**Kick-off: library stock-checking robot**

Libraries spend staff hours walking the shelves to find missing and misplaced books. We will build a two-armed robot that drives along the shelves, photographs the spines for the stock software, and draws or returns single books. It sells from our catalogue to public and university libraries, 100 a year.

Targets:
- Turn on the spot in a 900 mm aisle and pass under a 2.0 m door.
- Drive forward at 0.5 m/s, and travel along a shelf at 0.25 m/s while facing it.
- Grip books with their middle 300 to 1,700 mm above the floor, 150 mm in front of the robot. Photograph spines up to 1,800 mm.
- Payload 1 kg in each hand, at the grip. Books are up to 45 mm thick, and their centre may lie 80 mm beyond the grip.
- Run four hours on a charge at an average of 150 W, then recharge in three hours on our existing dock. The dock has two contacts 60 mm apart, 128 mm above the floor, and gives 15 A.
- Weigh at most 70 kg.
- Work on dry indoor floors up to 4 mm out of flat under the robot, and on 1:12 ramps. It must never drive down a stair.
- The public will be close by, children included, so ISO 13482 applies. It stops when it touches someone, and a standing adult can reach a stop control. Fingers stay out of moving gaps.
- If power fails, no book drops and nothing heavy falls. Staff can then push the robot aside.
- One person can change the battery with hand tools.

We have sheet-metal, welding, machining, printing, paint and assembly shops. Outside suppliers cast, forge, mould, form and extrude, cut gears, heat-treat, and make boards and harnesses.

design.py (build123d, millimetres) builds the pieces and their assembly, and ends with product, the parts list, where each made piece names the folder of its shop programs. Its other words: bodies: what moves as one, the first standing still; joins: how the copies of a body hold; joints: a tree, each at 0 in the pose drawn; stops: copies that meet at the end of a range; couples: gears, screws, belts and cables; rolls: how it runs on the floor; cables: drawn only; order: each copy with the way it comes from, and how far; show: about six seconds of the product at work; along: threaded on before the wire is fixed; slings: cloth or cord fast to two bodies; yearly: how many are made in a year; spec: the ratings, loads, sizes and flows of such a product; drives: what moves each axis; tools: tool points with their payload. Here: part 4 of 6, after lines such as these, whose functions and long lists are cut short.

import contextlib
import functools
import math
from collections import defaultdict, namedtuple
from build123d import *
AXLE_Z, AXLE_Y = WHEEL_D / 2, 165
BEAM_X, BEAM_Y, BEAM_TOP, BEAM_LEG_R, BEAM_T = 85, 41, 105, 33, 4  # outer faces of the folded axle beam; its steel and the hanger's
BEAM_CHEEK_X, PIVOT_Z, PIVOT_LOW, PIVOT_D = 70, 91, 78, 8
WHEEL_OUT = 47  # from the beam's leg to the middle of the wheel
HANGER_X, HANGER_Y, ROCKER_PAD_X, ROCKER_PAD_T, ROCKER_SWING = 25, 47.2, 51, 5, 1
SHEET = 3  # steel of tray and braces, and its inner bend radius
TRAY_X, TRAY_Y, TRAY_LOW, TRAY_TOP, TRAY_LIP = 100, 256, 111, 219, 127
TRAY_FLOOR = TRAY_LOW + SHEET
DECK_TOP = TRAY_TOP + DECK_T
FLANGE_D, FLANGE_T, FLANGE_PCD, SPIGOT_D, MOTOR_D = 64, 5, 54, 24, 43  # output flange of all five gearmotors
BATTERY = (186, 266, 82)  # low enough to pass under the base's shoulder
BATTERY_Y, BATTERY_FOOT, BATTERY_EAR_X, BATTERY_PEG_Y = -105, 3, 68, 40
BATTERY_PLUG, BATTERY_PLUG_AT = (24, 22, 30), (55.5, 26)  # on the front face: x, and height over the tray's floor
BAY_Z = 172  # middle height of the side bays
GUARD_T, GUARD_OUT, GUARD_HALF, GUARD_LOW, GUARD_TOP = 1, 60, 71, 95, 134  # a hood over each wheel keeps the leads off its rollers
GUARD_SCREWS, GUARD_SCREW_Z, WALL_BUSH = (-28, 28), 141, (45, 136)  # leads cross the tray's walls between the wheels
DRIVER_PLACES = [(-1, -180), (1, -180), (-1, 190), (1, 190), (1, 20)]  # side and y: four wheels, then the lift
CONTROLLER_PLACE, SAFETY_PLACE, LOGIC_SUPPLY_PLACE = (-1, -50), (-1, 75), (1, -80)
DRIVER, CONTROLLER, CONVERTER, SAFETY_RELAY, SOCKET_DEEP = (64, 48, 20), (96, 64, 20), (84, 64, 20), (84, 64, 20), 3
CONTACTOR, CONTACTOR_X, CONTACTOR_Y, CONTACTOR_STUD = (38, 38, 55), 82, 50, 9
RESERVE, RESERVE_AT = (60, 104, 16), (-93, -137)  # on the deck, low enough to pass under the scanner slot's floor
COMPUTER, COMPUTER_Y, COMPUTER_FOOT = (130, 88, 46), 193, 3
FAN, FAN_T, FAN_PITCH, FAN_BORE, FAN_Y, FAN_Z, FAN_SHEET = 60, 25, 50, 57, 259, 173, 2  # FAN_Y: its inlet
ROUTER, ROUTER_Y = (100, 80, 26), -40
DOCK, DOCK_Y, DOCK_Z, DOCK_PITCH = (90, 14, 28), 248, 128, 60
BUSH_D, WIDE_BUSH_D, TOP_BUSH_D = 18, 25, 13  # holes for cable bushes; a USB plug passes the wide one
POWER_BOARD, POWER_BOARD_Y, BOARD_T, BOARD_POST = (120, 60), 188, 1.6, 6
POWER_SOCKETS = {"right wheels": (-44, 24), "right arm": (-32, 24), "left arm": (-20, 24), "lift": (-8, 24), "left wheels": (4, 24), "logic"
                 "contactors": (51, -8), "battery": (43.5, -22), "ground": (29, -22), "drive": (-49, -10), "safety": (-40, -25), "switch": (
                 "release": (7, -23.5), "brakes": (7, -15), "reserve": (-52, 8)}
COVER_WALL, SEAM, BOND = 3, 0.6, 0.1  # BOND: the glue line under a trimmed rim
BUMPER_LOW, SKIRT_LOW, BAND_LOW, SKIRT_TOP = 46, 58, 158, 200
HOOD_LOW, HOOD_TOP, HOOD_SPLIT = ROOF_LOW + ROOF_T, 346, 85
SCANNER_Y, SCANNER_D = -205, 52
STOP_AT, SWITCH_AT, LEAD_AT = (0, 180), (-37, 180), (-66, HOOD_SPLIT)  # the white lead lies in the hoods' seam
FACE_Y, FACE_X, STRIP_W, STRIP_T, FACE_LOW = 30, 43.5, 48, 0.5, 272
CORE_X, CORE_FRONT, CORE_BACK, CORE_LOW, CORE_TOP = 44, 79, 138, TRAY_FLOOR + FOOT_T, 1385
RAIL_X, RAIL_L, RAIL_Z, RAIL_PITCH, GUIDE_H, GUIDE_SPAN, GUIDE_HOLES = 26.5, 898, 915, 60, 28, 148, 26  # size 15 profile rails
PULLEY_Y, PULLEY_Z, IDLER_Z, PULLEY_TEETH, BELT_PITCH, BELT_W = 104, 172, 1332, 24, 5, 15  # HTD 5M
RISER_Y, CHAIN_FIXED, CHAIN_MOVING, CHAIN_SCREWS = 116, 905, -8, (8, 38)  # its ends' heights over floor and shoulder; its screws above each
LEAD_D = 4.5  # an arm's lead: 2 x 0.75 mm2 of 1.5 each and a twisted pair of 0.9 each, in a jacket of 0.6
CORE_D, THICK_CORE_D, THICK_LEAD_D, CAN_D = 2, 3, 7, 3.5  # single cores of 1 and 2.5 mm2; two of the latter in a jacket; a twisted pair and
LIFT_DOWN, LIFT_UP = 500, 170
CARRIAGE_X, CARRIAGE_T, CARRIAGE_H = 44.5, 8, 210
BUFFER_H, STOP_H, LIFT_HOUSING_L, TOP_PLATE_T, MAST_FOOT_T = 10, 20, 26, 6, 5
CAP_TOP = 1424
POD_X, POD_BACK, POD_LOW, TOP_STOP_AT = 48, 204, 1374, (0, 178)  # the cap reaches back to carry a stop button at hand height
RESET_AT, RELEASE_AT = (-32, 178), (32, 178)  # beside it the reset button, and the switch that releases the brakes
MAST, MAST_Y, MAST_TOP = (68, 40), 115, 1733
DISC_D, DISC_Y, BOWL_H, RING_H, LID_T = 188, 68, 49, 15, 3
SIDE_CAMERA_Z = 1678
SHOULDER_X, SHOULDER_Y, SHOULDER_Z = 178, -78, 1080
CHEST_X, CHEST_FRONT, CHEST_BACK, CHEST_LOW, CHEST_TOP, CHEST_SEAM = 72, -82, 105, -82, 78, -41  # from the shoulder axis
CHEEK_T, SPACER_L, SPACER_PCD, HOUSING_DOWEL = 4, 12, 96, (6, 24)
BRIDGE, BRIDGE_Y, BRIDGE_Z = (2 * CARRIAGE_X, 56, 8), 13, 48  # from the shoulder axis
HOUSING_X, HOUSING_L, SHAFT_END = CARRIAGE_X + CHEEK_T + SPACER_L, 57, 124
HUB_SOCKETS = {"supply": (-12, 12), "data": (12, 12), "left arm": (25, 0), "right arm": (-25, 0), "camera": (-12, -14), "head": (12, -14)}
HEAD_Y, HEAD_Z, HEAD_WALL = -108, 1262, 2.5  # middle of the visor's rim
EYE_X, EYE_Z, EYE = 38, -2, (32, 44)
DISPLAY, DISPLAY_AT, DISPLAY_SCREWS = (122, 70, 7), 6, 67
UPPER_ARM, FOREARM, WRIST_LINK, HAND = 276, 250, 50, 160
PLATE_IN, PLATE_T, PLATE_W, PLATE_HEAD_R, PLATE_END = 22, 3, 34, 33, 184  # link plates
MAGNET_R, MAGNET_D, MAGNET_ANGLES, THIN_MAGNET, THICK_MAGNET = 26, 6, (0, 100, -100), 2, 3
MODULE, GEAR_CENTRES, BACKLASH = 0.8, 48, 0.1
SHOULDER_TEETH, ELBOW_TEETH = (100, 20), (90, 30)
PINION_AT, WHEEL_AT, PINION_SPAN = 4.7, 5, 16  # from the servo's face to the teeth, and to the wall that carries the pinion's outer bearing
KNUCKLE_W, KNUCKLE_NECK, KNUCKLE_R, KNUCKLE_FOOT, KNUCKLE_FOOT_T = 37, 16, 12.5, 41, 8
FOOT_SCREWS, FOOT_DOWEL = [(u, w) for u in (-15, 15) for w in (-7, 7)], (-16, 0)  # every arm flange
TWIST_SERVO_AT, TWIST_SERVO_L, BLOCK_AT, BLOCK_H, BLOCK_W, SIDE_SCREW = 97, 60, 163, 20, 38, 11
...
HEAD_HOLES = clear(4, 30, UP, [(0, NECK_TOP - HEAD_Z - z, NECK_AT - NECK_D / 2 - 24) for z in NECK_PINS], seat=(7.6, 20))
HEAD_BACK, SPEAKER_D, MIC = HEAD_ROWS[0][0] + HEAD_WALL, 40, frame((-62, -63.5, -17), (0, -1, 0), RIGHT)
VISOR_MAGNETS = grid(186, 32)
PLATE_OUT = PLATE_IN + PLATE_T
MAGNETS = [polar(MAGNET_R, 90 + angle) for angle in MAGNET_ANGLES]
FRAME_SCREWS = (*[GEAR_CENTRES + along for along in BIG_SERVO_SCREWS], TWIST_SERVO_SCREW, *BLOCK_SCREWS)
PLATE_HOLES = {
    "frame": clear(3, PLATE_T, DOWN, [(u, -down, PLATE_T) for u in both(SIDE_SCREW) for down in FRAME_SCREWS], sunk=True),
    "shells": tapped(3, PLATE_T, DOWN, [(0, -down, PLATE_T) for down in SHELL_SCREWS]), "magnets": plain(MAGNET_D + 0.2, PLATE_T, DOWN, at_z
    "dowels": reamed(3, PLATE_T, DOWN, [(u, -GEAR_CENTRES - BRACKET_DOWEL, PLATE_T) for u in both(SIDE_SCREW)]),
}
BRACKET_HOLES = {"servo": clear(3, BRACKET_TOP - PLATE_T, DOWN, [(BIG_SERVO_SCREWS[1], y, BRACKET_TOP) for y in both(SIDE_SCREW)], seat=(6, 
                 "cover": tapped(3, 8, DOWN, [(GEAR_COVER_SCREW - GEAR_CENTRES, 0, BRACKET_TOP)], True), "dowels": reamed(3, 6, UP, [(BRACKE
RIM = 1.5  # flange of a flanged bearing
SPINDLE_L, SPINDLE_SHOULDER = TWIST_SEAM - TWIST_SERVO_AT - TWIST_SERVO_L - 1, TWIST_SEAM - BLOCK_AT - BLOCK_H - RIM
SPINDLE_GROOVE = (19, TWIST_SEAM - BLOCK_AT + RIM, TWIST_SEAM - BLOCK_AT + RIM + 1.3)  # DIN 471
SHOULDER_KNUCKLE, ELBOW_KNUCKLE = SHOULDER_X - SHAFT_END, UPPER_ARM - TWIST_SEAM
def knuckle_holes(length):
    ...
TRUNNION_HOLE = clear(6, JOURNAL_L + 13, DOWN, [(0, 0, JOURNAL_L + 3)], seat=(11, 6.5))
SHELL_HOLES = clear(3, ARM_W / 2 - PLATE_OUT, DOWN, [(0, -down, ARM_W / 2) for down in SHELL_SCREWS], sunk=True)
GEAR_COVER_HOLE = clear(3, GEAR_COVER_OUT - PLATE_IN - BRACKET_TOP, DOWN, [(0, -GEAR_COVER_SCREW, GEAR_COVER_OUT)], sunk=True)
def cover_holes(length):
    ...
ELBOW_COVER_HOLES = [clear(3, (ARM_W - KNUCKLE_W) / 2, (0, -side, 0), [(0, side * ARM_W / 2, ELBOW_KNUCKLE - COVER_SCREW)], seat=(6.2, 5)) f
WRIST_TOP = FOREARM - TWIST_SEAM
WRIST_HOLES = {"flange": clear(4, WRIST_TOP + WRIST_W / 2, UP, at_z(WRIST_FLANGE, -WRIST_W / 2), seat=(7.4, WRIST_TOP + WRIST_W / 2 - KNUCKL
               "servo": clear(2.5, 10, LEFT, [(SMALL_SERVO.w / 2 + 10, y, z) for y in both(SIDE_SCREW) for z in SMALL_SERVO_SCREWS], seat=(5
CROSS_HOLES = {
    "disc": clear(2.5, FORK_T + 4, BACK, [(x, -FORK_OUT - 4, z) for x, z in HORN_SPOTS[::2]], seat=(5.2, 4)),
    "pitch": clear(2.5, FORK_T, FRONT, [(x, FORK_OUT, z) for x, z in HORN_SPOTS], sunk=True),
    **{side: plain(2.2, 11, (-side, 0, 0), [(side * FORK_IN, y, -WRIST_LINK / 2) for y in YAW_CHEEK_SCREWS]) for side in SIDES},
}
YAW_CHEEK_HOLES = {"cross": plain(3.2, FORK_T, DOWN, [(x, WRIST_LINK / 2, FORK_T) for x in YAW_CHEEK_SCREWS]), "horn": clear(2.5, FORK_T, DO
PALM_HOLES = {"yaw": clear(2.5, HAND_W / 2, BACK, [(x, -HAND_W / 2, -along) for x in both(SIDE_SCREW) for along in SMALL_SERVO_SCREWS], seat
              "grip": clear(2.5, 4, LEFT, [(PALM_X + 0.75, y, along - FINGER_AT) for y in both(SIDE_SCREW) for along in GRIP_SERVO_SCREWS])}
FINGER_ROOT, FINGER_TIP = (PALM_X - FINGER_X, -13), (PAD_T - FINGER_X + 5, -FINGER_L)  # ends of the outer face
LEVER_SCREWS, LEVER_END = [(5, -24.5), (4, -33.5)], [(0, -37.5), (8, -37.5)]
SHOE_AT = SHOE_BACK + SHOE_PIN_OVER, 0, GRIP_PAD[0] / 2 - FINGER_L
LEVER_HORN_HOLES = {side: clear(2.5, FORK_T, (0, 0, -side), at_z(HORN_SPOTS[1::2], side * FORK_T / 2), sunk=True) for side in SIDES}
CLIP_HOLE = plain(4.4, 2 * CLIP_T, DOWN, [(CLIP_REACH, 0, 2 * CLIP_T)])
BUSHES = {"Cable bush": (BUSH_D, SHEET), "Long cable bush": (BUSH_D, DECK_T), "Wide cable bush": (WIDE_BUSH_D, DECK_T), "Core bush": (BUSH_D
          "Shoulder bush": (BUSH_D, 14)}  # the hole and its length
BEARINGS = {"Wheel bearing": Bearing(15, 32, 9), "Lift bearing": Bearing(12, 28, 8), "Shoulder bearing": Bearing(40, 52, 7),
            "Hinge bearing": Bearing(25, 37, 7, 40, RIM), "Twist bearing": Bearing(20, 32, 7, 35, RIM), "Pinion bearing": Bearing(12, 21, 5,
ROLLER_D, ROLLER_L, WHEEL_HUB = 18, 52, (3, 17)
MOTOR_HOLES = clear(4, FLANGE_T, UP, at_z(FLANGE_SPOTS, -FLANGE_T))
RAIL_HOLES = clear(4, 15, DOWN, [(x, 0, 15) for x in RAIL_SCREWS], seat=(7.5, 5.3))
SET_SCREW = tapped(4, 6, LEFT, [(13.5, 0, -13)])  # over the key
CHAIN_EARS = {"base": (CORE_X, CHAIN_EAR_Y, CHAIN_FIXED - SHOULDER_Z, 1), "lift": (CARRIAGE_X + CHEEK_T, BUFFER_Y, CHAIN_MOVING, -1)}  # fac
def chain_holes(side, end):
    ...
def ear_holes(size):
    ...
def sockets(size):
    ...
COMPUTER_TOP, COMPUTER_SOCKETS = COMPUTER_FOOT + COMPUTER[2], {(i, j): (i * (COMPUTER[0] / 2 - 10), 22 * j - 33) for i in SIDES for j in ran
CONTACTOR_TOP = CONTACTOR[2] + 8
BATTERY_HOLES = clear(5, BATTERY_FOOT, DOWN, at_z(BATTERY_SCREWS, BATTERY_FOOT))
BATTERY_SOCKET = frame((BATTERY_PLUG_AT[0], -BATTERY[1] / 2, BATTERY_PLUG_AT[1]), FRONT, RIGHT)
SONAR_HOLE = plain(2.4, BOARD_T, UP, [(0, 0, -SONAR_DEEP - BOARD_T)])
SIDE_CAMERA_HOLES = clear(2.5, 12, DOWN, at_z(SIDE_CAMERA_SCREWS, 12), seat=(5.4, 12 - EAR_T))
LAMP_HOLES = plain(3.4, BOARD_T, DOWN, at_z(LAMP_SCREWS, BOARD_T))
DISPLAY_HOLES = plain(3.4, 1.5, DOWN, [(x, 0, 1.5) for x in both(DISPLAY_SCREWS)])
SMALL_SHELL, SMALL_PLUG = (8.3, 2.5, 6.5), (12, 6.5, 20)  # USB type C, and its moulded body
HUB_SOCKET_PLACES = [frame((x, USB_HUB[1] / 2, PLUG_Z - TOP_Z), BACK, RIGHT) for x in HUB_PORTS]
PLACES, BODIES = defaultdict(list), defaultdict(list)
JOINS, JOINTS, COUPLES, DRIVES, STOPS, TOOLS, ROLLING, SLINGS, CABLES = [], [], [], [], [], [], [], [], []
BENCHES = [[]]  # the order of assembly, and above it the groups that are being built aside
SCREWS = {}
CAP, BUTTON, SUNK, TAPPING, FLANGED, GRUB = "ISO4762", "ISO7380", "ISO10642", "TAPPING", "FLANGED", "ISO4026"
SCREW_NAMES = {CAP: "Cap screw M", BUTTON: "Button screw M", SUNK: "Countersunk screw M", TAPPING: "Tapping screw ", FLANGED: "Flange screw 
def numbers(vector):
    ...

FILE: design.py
class Site(namedtuple("Site", "place body")):
    """A frame on one of the bodies; points and directions are given in it."""

    def at(self, local=Location(), body=None):
        return Site(self.place * local, body or self.body)

    def on(self, body):
        return Site(self.place, body)

    def point(self, p=(0, 0, 0)):
        return (self.place * Pos(*p)).position

    def way(self, d):
        return self.point(d) - self.point()

    def copy(self, name):
        PLACES[name].append(self.place)
        BODIES[self.body].append(f"{name}-{len(PLACES[name])}")
        return BODIES[self.body][-1]

    def step(self, copies, way=None, travel=0, path=None):
        how = {"path": [numbers(self.way(move)) for move in path]} if path else {"from": numbers(self.way(way)), "travel": travel} if way else {}
        BENCHES[-1].append({"put": list(copies), **how})
        return copies

    def put(self, name, way=None, travel=0, path=None):
        return self.step([self.copy(name)], way, travel, path)[0]

    def put_all(self, name, places, way, travel, path=None):
        return self.step([self.at(place).copy(name) for place in places], way, travel, path)

    def screws(self, standard, d, length, *groups, path=None):
        """Drives a screw into every hole of each group."""
        name = f"{SCREW_NAMES[standard]}{d}x{length}"
        SCREWS[name] = standard, d, length
        for holes in groups:
            out, sunk = -Vector(holes.along), holes.seat[1] if holes.seat else 0
            self.put_all(name, [frame(Vector(spot) - out * sunk, out) for spot in holes.spots], out, length + sunk + 5, path)

    def bearing(self, name, inner_body, way=DOWN, travel=30):
        """The outer ring stays with this body; gives the outer ring and the inner ring."""
        return self.step([self.copy(f"{name} outer ring"), self.on(inner_body).copy(f"{name} inner ring")], way, travel)

    def joint(self, name, axis, span=None, kind="hinge", **more):
        """Lets the body of that name move on this one, about or along axis through the frame's origin."""
        JOINTS.append({"name": name, "type": kind, "on": self.body, "moves": name, "at": numbers(self.point()), "axis": numbers(self.way(axis)), **({"range": list(span)} if span else {}), **more})

    @contextlib.contextmanager
    def group(self, name, way=None, travel=0, path=None):
        """What is put on inside is built aside, and then goes on as one."""
        BENCHES.append([])
        yield
        steps = BENCHES.pop()
        BENCHES[-1].append({"group": name, "steps": steps})
        self.step([f"@{name}"], way, travel, path)


def join(how, first, *others):
    JOINS.extend([first, other, how] for other in others)


def magnet_catch(holder, magnets, cover, mates):
    """Each pair pulls with 8 N; the cover's magnets reach into the holder's holes and locate it."""
    join("glue", holder, *magnets)
    join("glue", cover, *mates)
    for magnet, mate in zip(magnets, mates):
        join("magnet", magnet, mate)


def drive(joint, by, rated, peak, speed, brake=False):
    DRIVES.append({"joint": joint, "by": list(by), "rated": rated, "peak": peak, "speed": speed, "brake": brake})


# The arms have no brakes: without supply each servo's windings are shorted, so that a loaded arm sinks at under 10 degrees a second and can be pushed aside by hand.
SHOULDER_DRIVE = 19.4, 31, 36
ELBOW_DRIVE, WRIST_DRIVE, GRIP_DRIVE = (11.6, 18.6, 60), (2.5, 4.2, 120), (1, 4, 30)
HAND_NAMES = {1: "left", -1: "right"}
BASE = Site(Location(), "base")
TORSO = Site(Pos(0, SHOULDER_Y, SHOULDER_Z), "lift")
BODIES["base"] = []


# ---------------------------------------------------------------- running gear
def wheel_module(beam, end, side, hand):
    name = f"{end} {HAND_NAMES[side]} wheel"
    module = beam.at(frame((side * BEAM_X, 0, AXLE_Z), (side, 0, 0), FRONT if end == "front" else BACK))
    turning, face = module.on(name), module.at(Pos(0, 0, FLANGE_T))
    drive(name, face.step([face.copy("Wheel motor"), face.on(name).copy("Wheel motor shaft")], UP, 100), 4, 10, 630, True)
    with module.group(f"{name} hub", UP, 30):
        module.put("Wheel housing")
        rings = [module.at(Pos(0, 0, WHEEL_SPACER[0] - BEARINGS["Wheel bearing"].width)).bearing("Wheel bearing", name, DOWN, 40)]
        axle = turning.put("Wheel axle", DOWN, 70)
        turning.at(Pos(0, 0, WHEEL_SPACER[0])).put("Bearing spacer", UP, 40)  # the wheel's screw clamps both inner rings through it
        rings.append(module.at(Pos(0, 0, WHEEL_SPACER[1])).bearing("Wheel bearing", name, UP))
    join("press", axle, *[inner for _, inner in rings])
    module.screws(CAP, 4, 16, WHEEL_HOUSING_HOLES)
    ROLLING.append([name, turning.at(Pos(0, 0, WHEEL_OUT)).put(f"{HAND_NAMES[hand].capitalize()} mecanum wheel", UP, 50)])
    turning.screws(FLANGED, 5, 12, clear(5, 0, DOWN, [(0, 0, WHEEL_OUT + WHEEL_HUB[1])]))
    module.joint(name, (0, 0, side))


def running_gear():
    tray = BASE.put("Chassis tray")
    join("press", tray, *BASE.put_all("Clinch nut", [frame(spot, DOWN) for name in ("battery", "deck") for spot in TRAY_HOLES[name].spots], DOWN, 10))
    front, rear = BASE.at(Pos(0, -AXLE_Y, 0)), BASE.at(Pos(0, AXLE_Y, 0))
    front.at(Pos(0, 0, BEAM_TOP)).put("Beam spacer", DOWN, 20)
    with BASE.group("front axle", DOWN, 140):
        front.put("Axle beam")
        for side in SIDES:
            wheel_module(front, "front", side, -side)  # seen from above, the top rollers point to the middle
    BASE.screws(BUTTON, 4, 16, TRAY_HOLES["beam"])
    pads = rear.put_all("Rocker pad", [Pos(side * ROCKER_PAD_X, 0, TRAY_LOW) for side in SIDES], DOWN, 20)
    join("glue", tray, *pads)
    rear.at(Pos(0, 0, PIVOT_Z)).joint("rocker", BACK, both(ROCKER_SWING), holds_by="load")  # follows the floor, so that all four wheels bear
    with BASE.group("rear axle", DOWN, 140):
        beam = rear.on("rocker").put("Axle beam")
        for side in SIDES:
            wheel_module(rear.on("rocker"), "rear", side, side)
        with rear.group("hanger", UP, 60):
            hanger = rear.put("Rocker hanger")
            join("press", hanger, *[rear.at(frame((0, side * (HANGER_Y - BEAM_T - 2), PIVOT_Z), (0, side, 0))).put("Rocker bush", DOWN, 15) for side in SIDES])
        for side in SIDES:
            pivot = rear.at(frame((0, side * BEAM_Y, PIVOT_Z), (0, side, 0), RIGHT), "rocker")
            pivot.put("Pivot screw", UP, 30)
            pivot.at(frame((0, 0, -BEAM_T), DOWN, RIGHT)).put("Pivot nut", UP, 12)
    BASE.screws(BUTTON, 4, 8, TRAY_HOLES["hanger"])
    STOPS.extend({"joint": "rocker", "at": end, "between": [beam, pad]} for end, pad in zip(both(ROCKER_SWING), pads))


# ---------------------------------------------------------------- column and lift
LIFT_AXIS = BASE.at(frame((0, PULLEY_Y, PULLEY_Z), RIGHT, FRONT))
CARRIAGE = Site(Pos(0, 0, SHOULDER_Z), "lift")


def lift_belt():
    """The belt's loop is closed on the bench, round both pulleys; gives belt, clamp, driving pulley and idler."""
    top = BASE.at(Pos(0, PULLEY_Y, IDLER_Z))
    axis = top.at(frame((0, 0, 0), RIGHT, FRONT))
    LIFT_AXIS.joint("lift pulley", UP)
    axis.joint("lift idler", UP)
    with BASE.group("belt", FRONT, 120):
        clamp = CARRIAGE.put("Belt clamp")
        belt = BASE.at(frame((0, PULLEY_Y, (PULLEY_Z + IDLER_Z) / 2), RIGHT, UP)).copy("Lift belt")
        BENCHES[-1].append({"put": [belt], "in_place": "threaded"})
        cap = CARRIAGE.at(frame((0, CLAMP_TOP, 0), FRONT, RIGHT))
        cap.put("Clamp cap", path=[(0, 0, -5), (40, 0, 0)])
        cap.screws(CAP, 3, 12, CLAMP_CAP_HOLES)
        pulley = LIFT_AXIS.on("lift pulley").put("Drive pulley", path=[(0, 60, 0), (0, 0, -40)])
        idler = axis.on("lift idler").put("Idler pulley", path=[(0, -60, 0), (0, 0, -40)])
        fork = top.put("Idler fork", UP, 70)
        join("press", fork, axis.at(Pos(0, 0, -FORK_X)).put("Idler pin", UP, 40))
    return belt, clamp, pulley, idler


def lift_bearings():
    turning = LIFT_AXIS.on("lift pulley")
    for side in SIDES:  # the shaft comes in with the motor's bearing, its key already in place
        seat = BASE.at(frame((side * CORE_X, PULLEY_Y, PULLEY_Z), (side, 0, 0), FRONT))
        with seat.group(f"{HAND_NAMES[side]} lift bearing", UP, 110):
            join("press", seat.put("Lift housing"), seat.bearing("Lift bearing", "lift pulley")[0])
            if side > 0:
                turning.put("Lift shaft", UP, 140)
                turning.at(Location(KEY_PLANE)).put("Pulley key", UP, 15)
    seat.screws(CAP, 4, 35, LIFT_HOUSING_HOLES)
    turning.at(Pos(0, 0, LIFT_GROOVE[1] + 0.1)).put("Lift circlip", DOWN, 30)
    turning.screws(GRUB, 4, 6, SET_SCREW)


def cable_clip(side, z):
    """On the core's side, round the single cores that climb to a cable chain."""
    clip = BASE.at(frame((side * CORE_X, RISER_Y, z), (side, 0, 0), FRONT))
    clip.put("Cable clip", UP, 15)
    clip.screws(BUTTON, 4, 8, CLIP_HOLE)


def column():
    raised = {f"{name} shoulder pitch": -50 for name in HAND_NAMES.values()}  # the hands are lifted clear of the base before the torso comes right down
    BASE.joint("lift", UP, (-LIFT_DOWN, LIFT_UP), "slide", after=raised)
    with BASE.group("column", UP, 400):
        core = BASE.put("Column core")
        for holes in CELL_HOLES.values():
            cable_bushes(core, holes, name="Core bush")
        BASE.put("Column foot", DOWN, 20)
        BASE.screws(SUNK, 6, 25, FOOT_HOLES["core"])
        belt, clamp, pulley, idler = lift_belt()
        lift_bearings()
        for side in SIDES:
            rail = BASE.at(frame((side * RAIL_X, CORE_FRONT, RAIL_Z), FRONT, UP))
            rail.put("Lift rail", UP, 30)
            rail.screws(CAP, 4, 16, RAIL_HOLES)
            for z in both(GUIDE_SPAN / 2):
                rail.at(Pos(SHOULDER_Z + z - RAIL_Z, 0, 0), "lift").put("Guide block", path=[(math.copysign(600, z), 0, 0), (0, 0, 30)])
        CARRIAGE.put("Carriage plate", FRONT, 20)
        CARRIAGE.screws(CAP, 4, 12, CARRIAGE_HOLES["guides"])
        CARRIAGE.screws(CAP, 4, 16, CARRIAGE_HOLES["clamp"])
        for side, z in STOP_Z.items():
            stop = BASE.at(Pos(0, 0, z) * Rot(0, 90 + 90 * side, 0))
            with stop.group(f"stop {side:+}", FRONT, 60):
                stop.put("Stop block")
                buffers = stop.put_all("Buffer", [Pos(*spot) for spot in STOP_HOLES["buffers"].spots], UP, 20)
                stop.at(Pos(0, BUFFER_Y, -SENSOR_TAIL)).put("Limit sensor", UP, 30)
                stop.at(Pos(0, BUFFER_Y, STOP_H / 2)).put("Sensor nut", UP, 15)
            stop.screws(CAP, 5, 45, STOP_HOLES["core"])
            STOPS.append({"joint": "lift", "at": LIFT_UP if side > 0 else -LIFT_DOWN, "between": ["Carriage plate-1", buffers[0]]})
        cable_bushes(BASE.put("Top plate", UP, 20), TOP_HOLES["cables"], name="Top bush")
        BASE.screws(SUNK, 6, 20, TOP_HOLES["core"])
        BASE.screws(CAP, 6, 30, TOP_HOLES["tension"])
        face = BASE.put("Column face", FRONT, 30)
        BASE.screws(SUNK, 3, 10, FACE_HOLES)
        # The strip is on double-sided tape
        join("glue", face, BASE.at(frame((0, FACE_Y + STRIP_T, SIDE_MIDDLE), FRONT, RIGHT)).put("Bright strip", UP, 10))
    BASE.screws(CAP, 8, 12, TRAY_HOLES["foot"])
    motor = LIFT_AXIS.at(frame((0, 0, CORE_X + LIFT_HOUSING_L), DOWN, LEFT))
    drive("lift", motor.step([motor.copy("Lift motor"), motor.on("lift pulley").copy("Lift motor shaft")], DOWN, 80), 300, 500, 100, True)
    motor.screws(CAP, 4, 40, MOTOR_HOLES)
    COUPLES.append({"follows": "lift pulley", "drive": "lift", "ratio": -360 / (PULLEY_TEETH * BELT_PITCH), "between": [pulley, clamp], "belt": belt})
    COUPLES.append({"follows": "lift idler", "drive": "lift pulley", "between": [idler, pulley], "belt": belt})


# ---------------------------------------------------------------- electrics and covers of the base
def mount(site, name, size):
    unit = site.put(name, UP, size[2] + 120)
    site.screws(BUTTON, 3, 6, ear_holes(size))
    return unit


def mount_board(site, name, spots):
    site.put_all("Board post", [Pos(x, y, 0) for x, y in spots], UP, 15)
    site.at(Pos(0, 0, BOARD_POST)).put(name, UP, 20)
    site.screws(BUTTON, 3, 6, plain(3.2, BOARD_T, DOWN, at_z(spots, BOARD_POST + BOARD_T)))


def depth_camera(site, way, travel):
    site.step([site.copy("Depth camera"), site.copy("Camera glass")], way, travel)
    site.screws(BUTTON, 3, 6, CAMERA_SCREWS)


def cable_bushes(plate, holes, site=BASE, name="Cable bush"):
    join("press", plate, *site.put_all(name, [frame(Vector(spot) - Vector(holes.along), holes.along) for spot in holes.spots], -Vector(holes.along), BUSHES[name][1] + 6))


def electrics():
    cable_bushes("Chassis tray-1", TRAY_HOLES["cables"])
    for side, y, z, d in TRAY_WINDOWS[1:]:
        cable_bushes("Chassis tray-1", plain(d, SHEET, (side, 0, 0), [(side * (TRAY_X - SHEET), y, z)]))
    BASE.put_all("Skirt post", [Pos(x, y, LIP_TOP) for x, y in POSTS], DOWN, 30)
    BASE.screws(BUTTON, 5, 12, TRAY_HOLES["posts"])
    for side in SIDES:
        for y in both(AXLE_Y):
            guard = BASE.at(Pos(side * TRAY_X, y, 0) * Rot(0, 0, 90 - 90 * side))
            guard.put("Wheel guard", RIGHT, 80)
            guard.screws(BUTTON, 3, 6, GUARD_HOLES)
    for place in DRIVER_PLACES:
        mount(BASE.at(bay(*place)), "Motor driver", DRIVER)
    mount(BASE.at(bay(*CONTROLLER_PLACE)), "Motion controller", CONTROLLER)
    mount(BASE.at(bay(*SAFETY_PLACE)), "Safety relay", SAFETY_RELAY)
    mount(BASE.at(bay(*LOGIC_SUPPLY_PLACE)), "Logic converter", CONVERTER)
    mount(BASE.at(frame((0, ROUTER_Y, TRAY_LOW), DOWN, RIGHT)), "Router", ROUTER)
    mount(BASE.at(Pos(0, DOCK_Y, TRAY_FLOOR)), "Dock contacts", DOCK)
    mount(BASE.at(Pos(0, COMPUTER_Y, TRAY_FLOOR)), "Computer", COMPUTER)
    for x, y in BATTERY_PEGS:
        BASE.at(Pos(x, y, TRAY_FLOOR)).put("Pivot screw", UP, 120)
        BASE.at(frame((x, y, TRAY_LOW), DOWN, RIGHT)).put("Pivot nut", UP, 12)
    battery = BASE.at(Pos(0, BATTERY_Y, TRAY_FLOOR))
    pack = battery.put("Battery", FRONT, 320)
    battery.screws(BUTTON, 5, 10, BATTERY_HOLES)
    join("press", pack, battery.at(BATTERY_SOCKET).put("Battery plug", UP, 30))
    deck = BASE.put("Deck", UP, 1200)
    cable_bushes(deck, DECK_HOLES["cables"], name="Long cable bush")
    cable_bushes(deck, DECK_HOLES["plugs"], name="Wide cable bush")
    BASE.screws(BUTTON, 5, 10, DECK_HOLES["tray"])
    for side in SIDES:
        brace = BASE.at(Pos(side * CORE_X, BRACE_Y, DECK_TOP) * Rot(0, 0, 90 - 90 * side))
        brace.put("Column brace", RIGHT, 40)
        brace.screws(BUTTON, 4, 8, BRACE_HOLES["deck"])
        brace.screws(BUTTON, 5, 8, BRACE_HOLES["core"])
    mount(BASE.at(Pos(*RESERVE_AT, DECK_TOP)), "Reserve battery", RESERVE)
    mount(BASE.at(Pos(0, SCANNER_Y, DECK_TOP)), "Laser scanner", SCANNER)
    mount_board(BASE.at(Pos(0, POWER_BOARD_Y, DECK_TOP)), "Power board", POWER_BOARD_SCREWS)
    for side in SIDES:
        mount(BASE.at(Pos(side * CONTACTOR_X, CONTACTOR_Y, DECK_TOP) * Rot(0, 0, 90 * side)), "Contactor", CONTACTOR)
    with BASE.group("fan", path=[(0, 0, 2), (0, 60, 0)]):
        BASE.put("Fan bracket")
        fan = BASE.at(frame((0, FAN_Y, FAN_Z), BACK, RIGHT))
        fan.step([fan.copy("Fan frame"), fan.copy("Fan rotor")], UP, 20)
        BASE.screws(TAPPING, 4.8, 9.5, FAN_BRACKET_HOLES["fan"])
    BASE.screws(BUTTON, 4, 8, FAN_BRACKET_HOLES["deck"])


def base_covers():
    def bumper_screws(end):
        BASE.screws(BUTTON, 5, 25, BUMPER_HOLES["posts"]._replace(spots=[spot for spot in BUMPER_HOLES["posts"].spots if spot[1] * end > 0]))

    with BASE.group("skirt", DOWN, 220):
        bumper = BASE.put("Bumper")
        sensors = [Pos(x, y, BUMPER_LOW) * Rot(0, 0, math.copysign(90 - math.copysign(45, x), y)) for x, y in FLOOR_SENSORS]
        join("glue", bumper, BASE.put("Safety edge", DOWN, 20), *BASE.put_all("Floor sensor", sensors, DOWN, 20))
        skirt = BASE.put("Skirt", UP, 150)
        BASE.screws(TAPPING, 3.5, 13, SKIRT_HOLES["bumper"])
        join("glue", skirt, *[BASE.at(place).put("Rear sonar", UP, 25) for place in REAR_SONARS])
    bumper_screws(1)
    BASE.put_all("Shoulder post", [Pos(x, y, DECK_TOP) for x, y in FLOOR_SCREWS], UP, 20)
    BASE.put_all("Hood post", [Pos(x, y, DECK_TOP) for x, y in HOOD_POSTS], UP, 20)
    BASE.put("Base shoulder", UP, 1250)
    with BASE.group("scanner slot", UP, 1200):
        BASE.put("Slot floor")
        BASE.put("Slot core", UP, 20)
        BASE.screws(TAPPING, 3.5, 9.5, FLOOR_HOLES["core"])
    BASE.screws(BUTTON, 4, 12, FLOOR_HOLES["posts"])
    with BASE.group("front hood", UP, 1200):
        join("glue", BASE.put("Slot roof"), BASE.put("Front hood", UP, 20))
    BASE.screws(TAPPING, 3.5, 13, ROOF_HOLES)
    with BASE.group("fascia", FRONT, 130):
        BASE.put("Sensor band")
        depth_camera(BASE.at(BASE_CAMERA), UP, 40)
        for place in SONARS:
            BASE.at(place).put("Sonar", DOWN, 25)
            BASE.at(place).screws(TAPPING, 2.2, 9.5, SONAR_HOLE)
        for name in ("Front panel", "Left corner", "Right corner"):
            BASE.put(name, FRONT, 130)
        BASE.screws(TAPPING, 3.5, 9.5, STRAP_HOLES)
        BASE.put("Bumper nose", FRONT, 40)
        BASE.screws(TAPPING, 3.5, 19, NOSE_HOLES)
    bumper_screws(-1)


def panel_buttons(top, stop_at, others):
    """A stop button and small switches, in a cover whose face is at the height top."""
    stop = BASE.at(Pos(*stop_at, top))
    stop.step([stop.copy("Stop button"), stop.copy("Stop mushroom")], UP, 25)
    stop.at(Pos(0, 0, -COVER_WALL - 6)).put("Stop button nut", DOWN, 50)
    stop.put("Stop contacts", DOWN, 50)
    for name, at in others.items():
        small = BASE.at(Pos(*at, top))
        small.put(name, UP, 35)
        small.at(Pos(0, 0, -COVER_WALL - 3)).put(f"{name} nut", DOWN, 50)


def column_covers():
    for side in SIDES:
        for z in FIXED_CLIPS:
            cable_clip(side, z)
        SLINGS.append([CARRIAGE.on("base").put(f"{HAND_NAMES[side].capitalize()} cable chain", (side, 0, 0), 30), *CHAIN_EARS])
        for end in CHAIN_EARS:
            CARRIAGE.on(end).screws(BUTTON, 3, 6, chain_holes(side, end))
        cover = BASE.at(Pos(0, 0, SIDE_MIDDLE) * Rot(0, 90 - 90 * side, 0))
        cover.put("Column side", (0, 0, side), 1200)
        cover.screws(BUTTON, 3, 6, SIDE_HOLES)
    with BASE.group("rear hood", path=[(0, 0, 20), (0, 200, 0)]):
        BASE.put("Rear hood")
        panel_buttons(HOOD_TOP, STOP_AT, {"Power button": SWITCH_AT})
    BASE.screws(BUTTON, 4, 12, HOOD_HOLES["posts"])


# ---------------------------------------------------------------- torso, head and mast
def geared(joint, servo, wheel, teeth, axis, ratio, name):
    """Puts a big servo in place with its shaft turned to mesh. Gives its two parts, and a function that puts on the pinion."""
    centre = (wheel.place.inverse() * servo.place).position
    bearing = math.degrees(math.atan2(centre.Y, centre.X))
    shaft = wheel.at(Pos(centre) * Rot(0, 0, 180 + 180 / teeth[1] + bearing * (1 + teeth[0] / teeth[1])), f"{joint} pinion")
    servo.joint(shaft.body, axis)

    def put_pinion(mate):
        COUPLES.append({"follows": shaft.body, "drive": joint, "ratio": ratio * teeth[0] / teeth[1], "between": [shaft.put(name, UP, 25), mate]})

    return [servo.copy("Big servo"), shaft.copy("Big servo shaft")], put_pinion


def pinion_bearing(servo, joint, holder, outer=False):
    """Presses in the bearing next to the servo, or the one beyond the teeth; both flanges look at the teeth."""
    place = Pos(0, 0, PINION_SPAN - PINION_RIM) if outer else frame((0, 0, PLATE_T + PINION_RIM), DOWN)
    join("press", holder, servo.at(place).bearing("Pinion bearing", f"{joint} pinion", DOWN, 15)[0])


def span(side, axis):
    return [end - getattr(POSE[side], axis) for end in getattr(LIMITS, axis)]


def outward(side, x):
    """On the shoulder's axis, z pointing out and y to the rear."""
    return TORSO.at(frame((side * x, 0, 0), (side, 0, 0), (0, 0, -side)))


def pitched(side):
    return TORSO.at(Pos(side * SHOULDER_X, 0, 0) * Rot(POSE[side].pitch, 0, 0), f"{HAND_NAMES[side]} shoulder pitch")


def dowel(site, piece, travel=20):
    """In a flange whose face is at z = 0 and looks down."""
    join("press", piece, site.at(Pos(*FOOT_DOWEL, -5)).put("Flange dowel", DOWN, travel))


def shoulder(side):
    shaft = pitched(side).at(frame((side * (HOUSING_X - SHOULDER_X), 0, 0), (side, 0, 0), UP))
    cheek, housing = TORSO.at(frame((side * CARRIAGE_X, 0, 0), (side, 0, 0), BACK)), outward(side, HOUSING_X)
    housing.joint(shaft.body, (0, 0, side), span(side, "pitch"))
    servo, put_pinion = geared(shaft.body, cheek.at(Pos(GEAR_CENTRES, 0, 0)), shaft, SHOULDER_TEETH, (0, 0, side), -1, "Shoulder pinion")
    drive(shaft.body, servo, *SHOULDER_DRIVE)
    with cheek.group(f"{HAND_NAMES[side]} cheek", UP, 70):
        plate = cheek.put("Torso cheek")
        pinion_bearing(cheek.at(Pos(GEAR_CENTRES, 0, 0)), shaft.body, plate)
        join("press", plate, *cheek.put_all("Housing dowel", [Pos(x, y, 0) for x, y, _ in CHEEK_HOLES["dowels"].spots], UP, 15))
        cheek.put_all("Housing spacer", [Pos(x, y, CHEEK_T) for x, y in SPACERS], UP, 15)
        cheek.step(servo, DOWN, 30)
        cheek.screws(BUTTON, 3, 10, CHEEK_HOLES["servo"])
        put_pinion(f"Pitch wheel-{SIDES.index(side) + 1}")
    cheek.screws(CAP, 4, 12, CHEEK_HOLES["carriage"])
    return cheek, housing, shaft


def shoulder_bearing(side, housing, shaft):
    with housing.group(f"{HAND_NAMES[side]} shoulder housing", UP, 40):
        seat = housing.put("Shoulder housing")
        pinion_bearing(housing.at(Pos(0, GEAR_CENTRES, -PINION_SPAN)), shaft.body, seat, True)
        join("press", seat, housing.at(Pos(0, 0, SHOULDER_HOUSING.inside[-1][1])).bearing("Shoulder bearing", shaft.body, UP)[0])
        hollow = shaft.put("Shoulder shaft", UP, 70)
        shaft.put("Shoulder spacer", DOWN, 60)
        join("press", seat, housing.bearing("Shoulder bearing", shaft.body)[0])
        join("press", hollow, *shaft.put_all("Flange dowel", [Pos(x, y, -5) for x, y in PITCH_WHEEL_DOWELS], DOWN, 15))
        cable_bushes(shaft.put("Pitch wheel", DOWN, 20), plain(BUSH_D, 0, UP, [(0, 0, PITCH_TEETH_AT)]), shaft, "Shoulder bush")
        shaft.screws(CAP, 4, 16, PITCH_WHEEL_HOLES["screws"])
        dowel(shaft.at(frame((0, 0, SHAFT_L), DOWN, RIGHT)), hollow)
    housing.screws(CAP, 4, 12, SHOULDER_HOUSING_HOLES["cheek"])


HUB = TORSO.at(Pos(0, BRIDGE_Y, BRIDGE[2] / 2 - BRIDGE_Z))


def torso():
    sides = {side: shoulder(side) for side in SIDES}
    top, neck = TORSO.at(Pos(0, BRIDGE_Y, BRIDGE_Z)), TORSO.at(Pos(0, BRIDGE_Y, NECK_LOW - SHOULDER_Z))
    with top.group("neck", UP, 40):
        bridge = top.put("Torso bridge")
        for side in SIDES:
            cable_bushes(bridge, plain(BUSH_D, 0, (0, 0, -side), [(0, 0, side * BRIDGE[2] / 2)]), top, "Long cable bush")
        neck.put("Neck", UP, 20)
        top.screws(CAP, 4, 16, BRIDGE_HOLES["neck"])
    with HUB.group("hub board", DOWN, 70):
        TORSO.at(Pos(0, BRIDGE_Y, -BRIDGE_Z)).put("Torso bridge")
        mount_board(HUB, "Hub board", HUB_BOARD_SCREWS)
    for side, (cheek, housing, shaft) in sides.items():
        cheek.screws(BUTTON, 4, 12, CHEEK_HOLES["bridges"])
        shoulder_bearing(side, housing, shaft)


def torso_covers():
    with TORSO.group("lower chest", DOWN, 200):
        join("glue", TORSO.put("Lower chest"), TORSO.at(Pos(0, CHEST_BACK + 2, CHEST_LOW - 9)).put("Strip wiper", DOWN, 20))
    TORSO.screws(CAP, 3, 8, CHEST_HOLES[-1])
    with TORSO.group("upper chest", UP, 200):
        TORSO.put("Upper chest")
        depth_camera(TORSO.at(CHEST_LENS), RIGHT, 140)
    TORSO.screws(CAP, 3, 8, CHEST_HOLES[1])
    for side in SIDES:
        outward(side, 0).put("Shoulder dome", UP, 70)
        outward(side, 0).screws(BUTTON, 3, 8, DOME_HOLES["housing"])


HEAD = Site(frame((0, HEAD_Y, HEAD_Z), FRONT, RIGHT), "lift")
DISC = BASE.at(Pos(0, DISC_Y, MAST_TOP))

def head():
    with HEAD.group("head", BACK, 60):
        shell = HEAD.put("Head shell")
        join("glue", shell, HEAD.at(Pos(0, 0, HEAD_BACK)).put("Speaker", UP, 100), HEAD.at(MIC * Pos(0, 0, -7.7)).put("Microphone", path=[(0, 0, -22), (0, 40, 0)]))
        display = HEAD.at(Pos(0, EYE_Z, DISPLAY_AT))
        display.step([display.copy("Display"), *[display.at(Pos(x, 0, DISPLAY[2])).copy("Lit pixels") for x in both(EYE_X)]], UP, 20)
        display.screws(TAPPING, 2.9, 9.5, DISPLAY_HOLES)
        magnets = HEAD.put_all("Thin magnet", [Pos(x, y, -HEAD_WALL) for x, y in VISOR_MAGNETS], UP, 10)
        with HEAD.group("face", UP, 30):
            rim = HEAD.put("Visor frame")
            mates = HEAD.put_all("Thick magnet", [Pos(x, y, THIN_MAGNET - HEAD_WALL) for x, y in VISOR_MAGNETS], DOWN, 10)
            join("glue", HEAD.put("Visor", UP, 30), rim)
        magnet_catch(shell, magnets, rim, mates)
    HEAD.screws(CAP, 4, 12, HEAD_HOLES)


def mast():
    seat = BASE.at(Pos(0, USB_HUB_Y, TOP_Z))
    hub = mount(seat, "USB hub", USB_HUB)
    with BASE.group("mast", UP, 30):
        BASE.put("Mast")
        BASE.put("Mast foot", DOWN, 20)
        BASE.screws(SUNK, 4, 16, MAST_FOOT_HOLES["mast"])
    BASE.screws(CAP, 4, 10, MAST_FOOT_HOLES["top"])
    join("press", hub, *seat.put_all("Mast plug", HUB_SOCKET_PLACES, None, 0, [(0, SMALL_SHELL[2] + 1, 0), (0, 0, 30)]))
    with BASE.group("top cap", UP, 380):
        BASE.put("Top cap")
        panel_buttons(CAP_TOP, TOP_STOP_AT, {"Reset button": RESET_AT, "Release switch": RELEASE_AT})
        BASE.put("Pod floor", DOWN, 20)
        BASE.screws(TAPPING, 2.9, 9.5, POD_FLOOR_HOLES)
    BASE.screws(CAP, 4, 8, CAP_HOLES)
    join("press", hub, BASE.at(frame((-USB_HUB[0] / 2, USB_HUB_Y, PLUG_Z), LEFT, BACK)).put("USB plug", UP, 50))
    camera = BASE.at(frame((-MAST[0] / 2, MAST_Y, SIDE_CAMERA_Z), LEFT, FRONT))
    camera.put("Shelf camera", UP, 20)
    camera.screws(BUTTON, 2.5, 5, SIDE_CAMERA_HOLES)
    bowl = DISC.put("Disc bowl", UP, 20)
    DISC.screws(CAP, 4, 12, BOWL_HOLES)
    BASE.screws(TAPPING, 2.9, 9.5, TONGUE_HOLES)
    join("glue", bowl, DISC.at(LENS_BOSS * Pos(0, 0, -6)).put("Disc camera", UP, 40))
    lamp = DISC.at(Pos(0, 0, LAMP_Z))
    lamp.put("Lamp ring", UP, 30)
    lamp.screws(TAPPING, 2.9, 9.5, LAMP_HOLES)
    DISC.at(Pos(0, 0, BOWL_H)).put("Light ring", UP, 30)
    DISC.put("Disc lid", UP, 20)
    DISC.screws(TAPPING, 2.9, 13, LID_HOLES)


# ---------------------------------------------------------------- arms
def flank(link, side, out=0):
    """On a link's gear side (1) or idler side (-1): z points out and y up the link."""
    return link.at(frame((0, side * out, 0), (0, side, 0), (-side, 0, 0)))


@contextlib.contextmanager
def hinged_link(knuckle_site, link, axis, wheel_name, pinion_name, teeth, spindle, twist_servo):
    """Builds a link, and inside the block all that hangs on its spindle; then hangs it on its knuckle. Gives the link's two servos."""
    wheel = knuckle_site.at(frame((0, axis * KNUCKLE_W / 2, 0), (0, axis, 0), RIGHT))
    trunnion = knuckle_site.at(frame((0, -axis * KNUCKLE_W / 2, 0), (0, -axis, 0), RIGHT))
    sense = round(Vector(JOINTS[-1]["axis"]).dot(link.way(BACK)))
    output = link.at(frame((0, PLATE_IN, -GEAR_CENTRES), BACK, DOWN))
    servo, put_pinion = geared(link.body, output, wheel, teeth, (0, 0, sense), 1, pinion_name)
    with link.group(link.body, DOWN, 90):
        bearing_block = link.at(Pos(0, 0, -BLOCK_AT)).put("Twist block")
        rings = [link.at(Pos(0, 0, -BLOCK_AT - BLOCK_H - RIM)).bearing("Twist bearing", spindle.body)]
        shaft = spindle.put("Spindle", DOWN, 50)
        spindle.at(Pos(0, 0, SPINDLE_SHOULDER + BEARINGS["Twist bearing"].width)).put("Spindle spacer", UP, 40)
        rings.append(link.at(frame((0, 0, RIM - BLOCK_AT), DOWN)).bearing("Twist bearing", spindle.body))
        join("press", bearing_block, *[outer for outer, _ in rings])
        spindle.at(Pos(0, 0, SPINDLE_GROOVE[1])).put("Spindle circlip", UP, 15)
        dowel(spindle, shaft)
        face = link.at(frame((0, 0, -TWIST_SERVO_AT - TWIST_SERVO_L), DOWN, RIGHT))
        twist = face.step([face.copy(twist_servo), spindle.at(frame((0, 0, SPINDLE_L + 1), DOWN, RIGHT)).copy(f"{twist_servo} shaft")], DOWN, 30)
        plates = {-1: flank(link, -1, PLATE_IN).put("Link plate", UP, 20)}
        magnets = flank(link, -1, PLATE_IN).put_all("Thin magnet", [Pos(*spot) for spot in MAGNETS], UP, 10)
        link.step(servo, BACK, 60)
        with output.group(f"{link.body} gear plate", UP, 30):
            plates[1] = flank(link, 1, PLATE_IN).put("Link plate")
            pinion_bearing(output, link.body, plates[1])
            join("press", plates[1], *output.put_all("Bracket dowel", [Pos(x, y, 0) for x, y, _ in BRACKET_HOLES["dowels"].spots], UP, 15))
        holes = PLATE_HOLES["frame"]
        flank(link, -1, PLATE_IN).screws(SUNK, 3, 8, holes)
        flank(link, 1, PLATE_IN).screws(SUNK, 3, 8, holes._replace(spots=[spot for spot in holes.spots if spot[1] != -FRAME_SCREWS[1]]))  # the bracket's screws take that row
        yield servo, twist
    journals = {}
    for side, site, name in ((1, wheel, wheel_name), (-1, trunnion, "Trunnion")):
        with site.group(f"{link.body} {name.lower()}", UP, 40):
            journals[side] = site.put(name)
            outer, inner = flank(link, side, PLATE_OUT + RIM).at(Rot(180, 0, 0)).bearing("Hinge bearing", knuckle_site.body, UP)
        join("press", journals[side], inner)
        join("glue", plates[side], outer)
    trunnion.screws(CAP, 6, 40, TRUNNION_HOLE)
    put_pinion(journals[1])
    with output.group(f"{link.body} bracket", UP, 30):
        pinion_bearing(output, link.body, output.put("Pinion bracket"), True)
    output.screws(CAP, 3, 20, BRACKET_HOLES["servo"])
    for side, shell in ((1, "Drive shell"), (-1, "Idler shell")):
        flank(link, side).put(shell, UP, 45)
        flank(link, side).screws(SUNK, 3, 5, SHELL_HOLES)
    flank(link, 1).put("Gear cover", UP, 30)
    flank(link, 1).screws(SUNK, 3, 8, GEAR_COVER_HOLE)
    with flank(link, -1).group(f"{link.body} disc", UP, 30):
        disc = flank(link, -1).put("Joint disc")
        mates = flank(link, -1, PLATE_IN + THIN_MAGNET).put_all("Thick magnet", [Pos(*spot) for spot in MAGNETS], DOWN, 10)
    magnet_catch(plates[-1], magnets, disc, mates)


def small_servo(joint, case_site, horn_site, way=None, travel=0, worm=False):
    names = ("Gripper servo", "Gripper servo horns") if worm else ("Small servo", "Servo horns")
    drive(joint, case_site.step([case_site.copy(names[0]), horn_site.copy(names[1])], way, travel), *(GRIP_DRIVE if worm else WRIST_DRIVE), worm)


def finger(site, lever_name, opened):
    """A finger with its shoe and pads between two levers; gives the levers."""
    slope, body = Vector(FINGER_ROOT[0] - FINGER_TIP[0], 0, FINGER_ROOT[1] - FINGER_TIP[1]).normalized(), site.put("Finger")
    join("glue", body, site.at(frame(Vector(FINGER_TIP[0], 0, FINGER_TIP[1]) + slope * (TIP_PAD[0] / 2 + 4), Vector(BACK).cross(slope), slope)).put("Tip pad", UP, 10))
    pivot = site.at(Pos(SHOE_AT))
    shoe = pivot.on(f"{site.body} shoe")
    pivot.joint(shoe.body, BACK, (0, FINGER_SWING), holds_by="load", after=opened)
    with shoe.group(shoe.body, LEFT, 15):
        join("glue", shoe.put("Grip shoe"), shoe.at(frame((-SHOE_PIN_OVER - SHOE_T, 0, 0), LEFT, UP)).put("Grip pad", UP, 10))
    join("glue", body, pivot.at(frame((0, -SHOE_PIN[1] / 2, 0), BACK)).put("Shoe pin", UP, 60))
    levers = {}
    for side, seat in lever_seats(site).items():
        levers[side] = seat.put(lever_name, (0, 0, side), 15)
        seat.screws(TAPPING, 2.9, 13, plain(3.2, FORK_T, (0, 0, -side), at_z(LEVER_SCREWS, side * FORK_T / 2)))
    return levers


def lever_seats(site):
    return {side: site.at(frame((0, -side * (LEVER_IN + FORK_T / 2), 0), FRONT, RIGHT)) for side in SIDES}


def gripper(hand, name):
    """4 N m, for a second, gives 31 N on each pad, 64 from its pivot, and the servo's worm holds that without current. The pads open to 54 and lie flat;
    at a friction of 0.8 they hold 0.95 N m, where a book of 1 kg with its centre 80 out asks 0.78."""
    driven, following = hand.at(Pos(FINGER_X, 0, -FINGER_AT), f"{name} gripper"), hand.at(Pos(-FINGER_X, 0, -FINGER_AT) * Rot(0, 0, 180), f"{name} finger")
    driven.on(hand.body).joint(driven.body, FRONT, (0, FINGER_SWING))
    following.on(hand.body).joint(following.body, BACK, (-FINGER_SWING, 0))
    with hand.group(f"{name} fingers", DOWN, 70):
        axis = driven.at(frame((0, 0, 0), BACK, UP))
        small_servo(driven.body, axis.on(hand.body), axis, worm=True)
        with driven.group(f"{name} driven finger", DOWN, 40):
            levers = finger(driven, "Driven lever", {driven.body: FINGER_SWING})
        for side, seat in lever_seats(driven).items():
            seat.screws(SUNK, 2.5, 8, LEVER_HORN_HOLES[side])
        with following.group(f"{name} following finger", RIGHT, 40):
            mates = finger(following, "Following lever", {driven.body: FINGER_SWING})
    COUPLES.append({"follows": following.body, "drive": driven.body, "ratio": -1, "between": [mates[-1], levers[1]]})
    hand.screws(BUTTON, 2.5, 8, PALM_HOLES["grip"])
    return hand.at(frame((-FINGER_X, -HAND_W / 2 - 0.5, -FINGER_AT), BACK)).put("Finger pin", DOWN, 60)


def wrist(side, housing, cross, hand):
    housing.put("Wrist housing", DOWN, 30)
    housing.screws(CAP, 4, 14, WRIST_HOLES["flange"])
    housing.joint(cross.body, (0, side, 0), span(side, "bend"))
    pitch_axis, yaw_axis = frame((0, 0, 0), BACK, UP), frame((0, 0, 0), RIGHT, DOWN)
    small_servo(cross.body, housing.at(pitch_axis), cross.at(pitch_axis), UP, 60)
    housing.screws(BUTTON, 2.5, 8, WRIST_HOLES["servo"])
    housing.put("Wrist lid", BACK, 20)
    cross.put("Wrist cross", DOWN, 50)
    cross.screws(SUNK, 2.5, 8, CROSS_HOLES["pitch"])
    cross.screws(CAP, 2.5, 8, CROSS_HOLES["disc"])
    low = cross.at(Pos(0, 0, -WRIST_LINK))
    low.joint(hand.body, RIGHT, span(side, "yaw"))
    with hand.group(f"{HAND_NAMES[side]} hand", DOWN, 50):
        palm = hand.put("Palm")
        small_servo(hand.body, hand.at(yaw_axis), low.at(yaw_axis), LEFT, 50)
        hand.screws(CAP, 2.5, 8, PALM_HOLES["yaw"])
        join("glue", palm, gripper(hand, HAND_NAMES[side]))
    for way in SIDES:
        cheek = low.at(frame((way * FORK_IN, 0, 0), (way, 0, 0), (0, way, 0)))
        cheek.put("Yaw cheek", UP, 15)
        cheek.screws(SUNK, 2.5, 8, YAW_CHEEK_HOLES["horn"])
        cheek.screws(TAPPING, 2.9, 13, YAW_CHEEK_HOLES["cross"])
    TOOLS.append({"on": palm, "at": numbers(hand.point((0, 0, GRIP_PAD[0] / 2 - HAND))), "payload_kg": 1})


def put_knuckle(site, name, length):
    """Its screws go in from the side, under the foot."""
    site.put(name, DOWN, 30)
    holes = knuckle_holes(length)["foot"]
    for side in SIDES:
        site.screws(CAP, 4, 14, holes._replace(spots=[spot for spot in holes.spots if spot[0] * side > 0]), path=[(0, 0, -18), (side * 20, 0, 0)])


Arm = namedtuple("Arm", "shoulder upper elbow forearm wrist cross hand")


def arm_frames(side):
    pose, name = POSE[side], HAND_NAMES[side]
    upper = pitched(side).at(Rot(0, -side * pose.roll, 0), f"{name} shoulder roll")
    elbow = upper.at(Pos(0, 0, -UPPER_ARM) * Rot(0, 0, side * (90 - pose.twist)), f"{name} arm twist")
    forearm = elbow.at(Rot(0, side * pose.elbow, 0), f"{name} elbow")
    housing = forearm.at(Pos(0, 0, -FOREARM) * Rot(0, 0, side * pose.turn), f"{name} forearm twist")
    cross = housing.at(Rot(0, side * pose.bend, 0), f"{name} wrist pitch")
    hand = cross.at(Pos(0, 0, -WRIST_LINK) * Rot(pose.yaw, 0, 0), f"{name} wrist yaw")
    return Arm(pitched(side).at(frame((0, 0, 0), (-side, 0, 0), UP)), upper, elbow.at(frame((0, 0, 0), UP, (-side, 0, 0))), forearm, housing, cross, hand)


ARMS = {side: arm_frames(side) for side in SIDES}


def arm(side):
    root, upper, elbow, forearm, housing, cross, hand = ARMS[side]
    put_knuckle(root, "Shoulder knuckle", SHOULDER_KNUCKLE)
    root.put("Shoulder cover", DOWN, 80)
    root.screws(SUNK, 3, 8, *cover_holes(SHOULDER_KNUCKLE))
    root.joint(upper.body, FRONT, span(side, "roll"))
    with hinged_link(root, upper, side, "Roll wheel", "Shoulder pinion", SHOULDER_TEETH, elbow.at(Pos(0, 0, ELBOW_KNUCKLE)), "Arm twist servo") as (servo, twist):
        drive(upper.body, servo, *SHOULDER_DRIVE)
        drive(elbow.body, twist, 8, 12, 60)
        upper.joint(elbow.body, (0, 0, -side), span(side, "twist"))
        put_knuckle(elbow, "Elbow knuckle", ELBOW_KNUCKLE)
        elbow.put("Elbow cover", path=[(0, 0, -10), (6, 0, 0), (0, 0, -90)])
        elbow.screws(CAP, 3, 10, *ELBOW_COVER_HOLES)
        elbow.joint(forearm.body, FRONT, span(side, "elbow"))
        with hinged_link(elbow, forearm, -side, "Elbow wheel", "Elbow pinion", ELBOW_TEETH, housing.at(Pos(0, 0, WRIST_TOP) * Rot(0, 0, -90)), "Forearm twist servo") as (servo, twist):
            drive(forearm.body, servo, *ELBOW_DRIVE)
            drive(housing.body, twist, 3, 6, 120)
            forearm.joint(housing.body, (0, 0, side), span(side, "turn"))
            wrist(side, housing, cross, hand)


running_gear()
column()
electrics()
base_covers()
torso()
column_covers()
torso_covers()
for arm_side in SIDES:
    arm(arm_side)
head()
mast()


# ================================================================ wiring
def cable(d, *legs, finish="black rubber"):
    """A cable round the corners given by legs = (site, point, point, ...), bent to three and a half diameters where there is room."""
    corners = [(site.body, site.point(p)) for site, *points in legs for p in points]
    runs = [b - a for (_, a), (_, b) in zip(corners, corners[1:])]
    cuts = [0, *[3.5 * d * math.tan(math.radians(a.get_angle(b)) / 2) for a, b in zip(runs, runs[1:])], 0]
    through = [(*corners[0], runs[0])]
    for k, run in enumerate(runs):
        way, room = run.normalized(), min(1, run.length / max(cuts[k] + cuts[k + 1], 1e-6))
        for (body, corner), cut in ((corners[k], cuts[k]), (corners[k + 1], -cuts[k + 1])):
            point = corner + way * cut * room
            if (point - through[-1][1]).length > 1.5:
                through.append((body, point, way))
            elif run.length > runs[k - 1].length:  # at a slight kink the longer run stays straight
                through[-1] = (*through[-1][:2], way)
    CABLES.append({"d": d, "finish": finish, "through": [[body, [round(v, 2) for v in point], numbers(way.normalized())] for body, point, way in through]})


def in_bay(place, size, along, row, lane, aside=0):
    """Out of a bay unit's socket to a lane beside it; along is -1, 0 or 1 toward the rear, row 1 the upper one."""
    side, y = place
    dy, dz = sockets(size)[0]
    return [(side * x, y + along * dy + aside, BAY_Z + row * dz) for x in (TRAY_X + size[2] - SOCKET_DEEP, lane)]


def on_computer(side, row, z=205):
    """A plug stands 42 high over its socket, and the deck is 56 above."""
    x, y = COMPUTER_SOCKETS[side, row]
    return [(x, COMPUTER_Y + y, height) for height in (TRAY_FLOOR + COMPUTER_TOP - SOCKET_DEEP, z)]


def on_power_board(name, z, pole=0):
    """pole is 1 for a socket's plus and -1 for its minus, where single cores leave it."""
    x, y = POWER_SOCKETS[name]
    return [(x + 2.5 * pole, POWER_BOARD_Y + y, height) for height in (DECK_TOP + BOARD_POST + BOARD_T, z)]


def on_hub_board(name, z, pole=0):
    return [(HUB_SOCKETS[name][0] + 2.5 * pole, BRIDGE_Y + HUB_SOCKETS[name][1], height) for height in (BRIDGE[2] / 2 - BRIDGE_Z + BOARD_POST + BOARD_T, z)]


OVER_DECK, BUSH_X, LUG_Z = DECK_TOP + 8, 138, DECK_TOP + 16
PLUG_LIFT, PITCH_LANE = BUS_PLUG[1] / 2, CARRIAGE_X - BIG_SERVO.depth / 2  # a lead over its channel's floor; the middle of a pitch servo's channels
POLES = {1: "red rubber", -1: "black rubber"}


def battery_wiring():
    """10 mm2, with ring lugs on the studs of board and contactors."""
    plug_y, plug_top, stud_z = BATTERY_Y - BATTERY[1] / 2 - BATTERY_PLUG[1] / 2, TRAY_FLOOR + BATTERY_PLUG_AT[1] + BATTERY_PLUG[2] / 2, DECK_TOP + CONTACTOR_TOP - 4
    lug = {name: on_power_board(name, LUG_Z)[1] for name in ("battery", "ground", "contactors", "drive")}
    stud = {(side, end): (side * CONTACTOR_X, CONTACTOR_Y + end * (CONTACTOR_STUD + 3), stud_z) for side in SIDES for end in SIDES}
    for x, y, name, colour in ((59, 152, "battery", "red"), (52, 146, "ground", "black")):
        cable(6.5, (BASE, (x, plug_y, plug_top), (x, plug_y, 209), (x, -95, 209), (x, -55, 233), (x, -8, 233), (x, 22, 241), (x, y, 241), lug[name]), finish=f"{colour} rubber")
    cable(6.5, (BASE, lug["contactors"], (77, 168, 243), (CONTACTOR_X - 6, 125, 243), (CONTACTOR_X, 100, stud_z), stud[1, 1]), finish="red rubber")
    cable(6.5, (BASE, stud[1, -1], (CONTACTOR_X, 12, stud_z), (-CONTACTOR_X, 12, stud_z), stud[-1, -1]), finish="red rubber")
    cable(6.5, (BASE, stud[-1, 1], (-CONTACTOR_X, 100, stud_z), (-72, 135, stud_z), (-60, 152, LUG_Z + 4), lug["drive"]), finish="red rubber")
    for pole, finish in POLES.items():
        z = 132 - 2 * pole
        cable(THICK_CORE_D, (BASE, (DOCK[0] / 2, DOCK_Y, z), (76, DOCK_Y, z), (76, 200 - 2 * pole, z), (76, 200 - 2 * pole, 258 - 2 * pole), *on_power_board("dock", 258 - 2 * pole, pole)[::-1]), finish=finish)


def drive_wiring():
    front, rear, lift = {s: (s, y) for s, y in DRIVER_PLACES[:2]}, {s: (s, y) for s, y in DRIVER_PLACES[2:4]}, DRIVER_PLACES[4]
    over, (bush_y, bush_z) = GUARD_TOP + 7, WALL_BUSH
    cable(LEAD_D, (BASE, *on_power_board("lift", 290), (95, 152, 290), (95, 152, OVER_DECK), (122, 125, OVER_DECK), (122, 75, OVER_DECK), (BUSH_X, 44, OVER_DECK), *in_bay(lift, DRIVER, 1, 1, BUSH_X, 4)[::-1]))
    for side in SIDES:
        for pole, finish in POLES.items():
            y, z = 170 + 2 * pole * side, 275 + 5 * side - 2 * pole * side
            cable(THICK_CORE_D, (BASE, *on_power_board(f"{HAND_NAMES[side]} wheels", z, pole), (side * 96, y + 4, z), (side * 96, y + 4, OVER_DECK), (side * BUSH_X, y, OVER_DECK),
                                 *in_bay(rear[side], DRIVER, -1, 1, BUSH_X, y - 170)[::-1]), finish=finish)
        cable(THICK_LEAD_D, (BASE, *in_bay(rear[side], DRIVER, 0, 1, 158), (side * 158, 140, 204), (side * 158, -110, 204), *in_bay(front[side], DRIVER, 1, 1, 158)[::-1]))
        cable(5, (BASE, *in_bay(front[side], DRIVER, 0, -1, 146), (side * 146, -145, over), (side * 146, -80, over), (side * 146, -80, AXLE_Z), (side * 10, -80, AXLE_Z), (side * 10, 12 - AXLE_Y, AXLE_Z)))
        cable(5, (BASE, *in_bay(rear[side], DRIVER, -1, -1, 146), (side * 146, 135, over), (side * 146, 80, over), (side * 146, 80, AXLE_Z), (side * 10, 80, AXLE_Z)),
              (BASE.on("rocker"), (side * 10, AXLE_Y - 12, AXLE_Z)))
        cable(CAN_D, (BASE, *in_bay(front[side], DRIVER, -1, -1, 156), (side * 156, -165, over + 3), (side * 156, 155, over + 3), *in_bay(rear[side], DRIVER, 0, -1, 156)[::-1]))
    cable(5, (BASE, *in_bay(lift, DRIVER, 1, -1, 164), (164, 70, PULLEY_Z), (164, PULLEY_Y - 12, PULLEY_Z)))
    cable(CAN_D, (BASE, *in_bay(CONTROLLER_PLACE, CONTROLLER, -1, -1, 132, -3), *in_bay(front[-1], DRIVER, 1, -1, 132)[::-1]))
    cable(CAN_D, (BASE, *in_bay(CONTROLLER_PLACE, CONTROLLER, 1, -1, 132, -3), (-132, bush_y - 3, bush_z - 3), (132, bush_y - 3, bush_z - 3), *in_bay(lift, DRIVER, 0, -1, 132)[::-1]))
    cable(CAN_D, (BASE, *in_bay(lift, DRIVER, -1, -1, 150), (150, -30, 164), (150, -130, 164), *in_bay(front[1], DRIVER, 1, -1, 134)[::-1]))
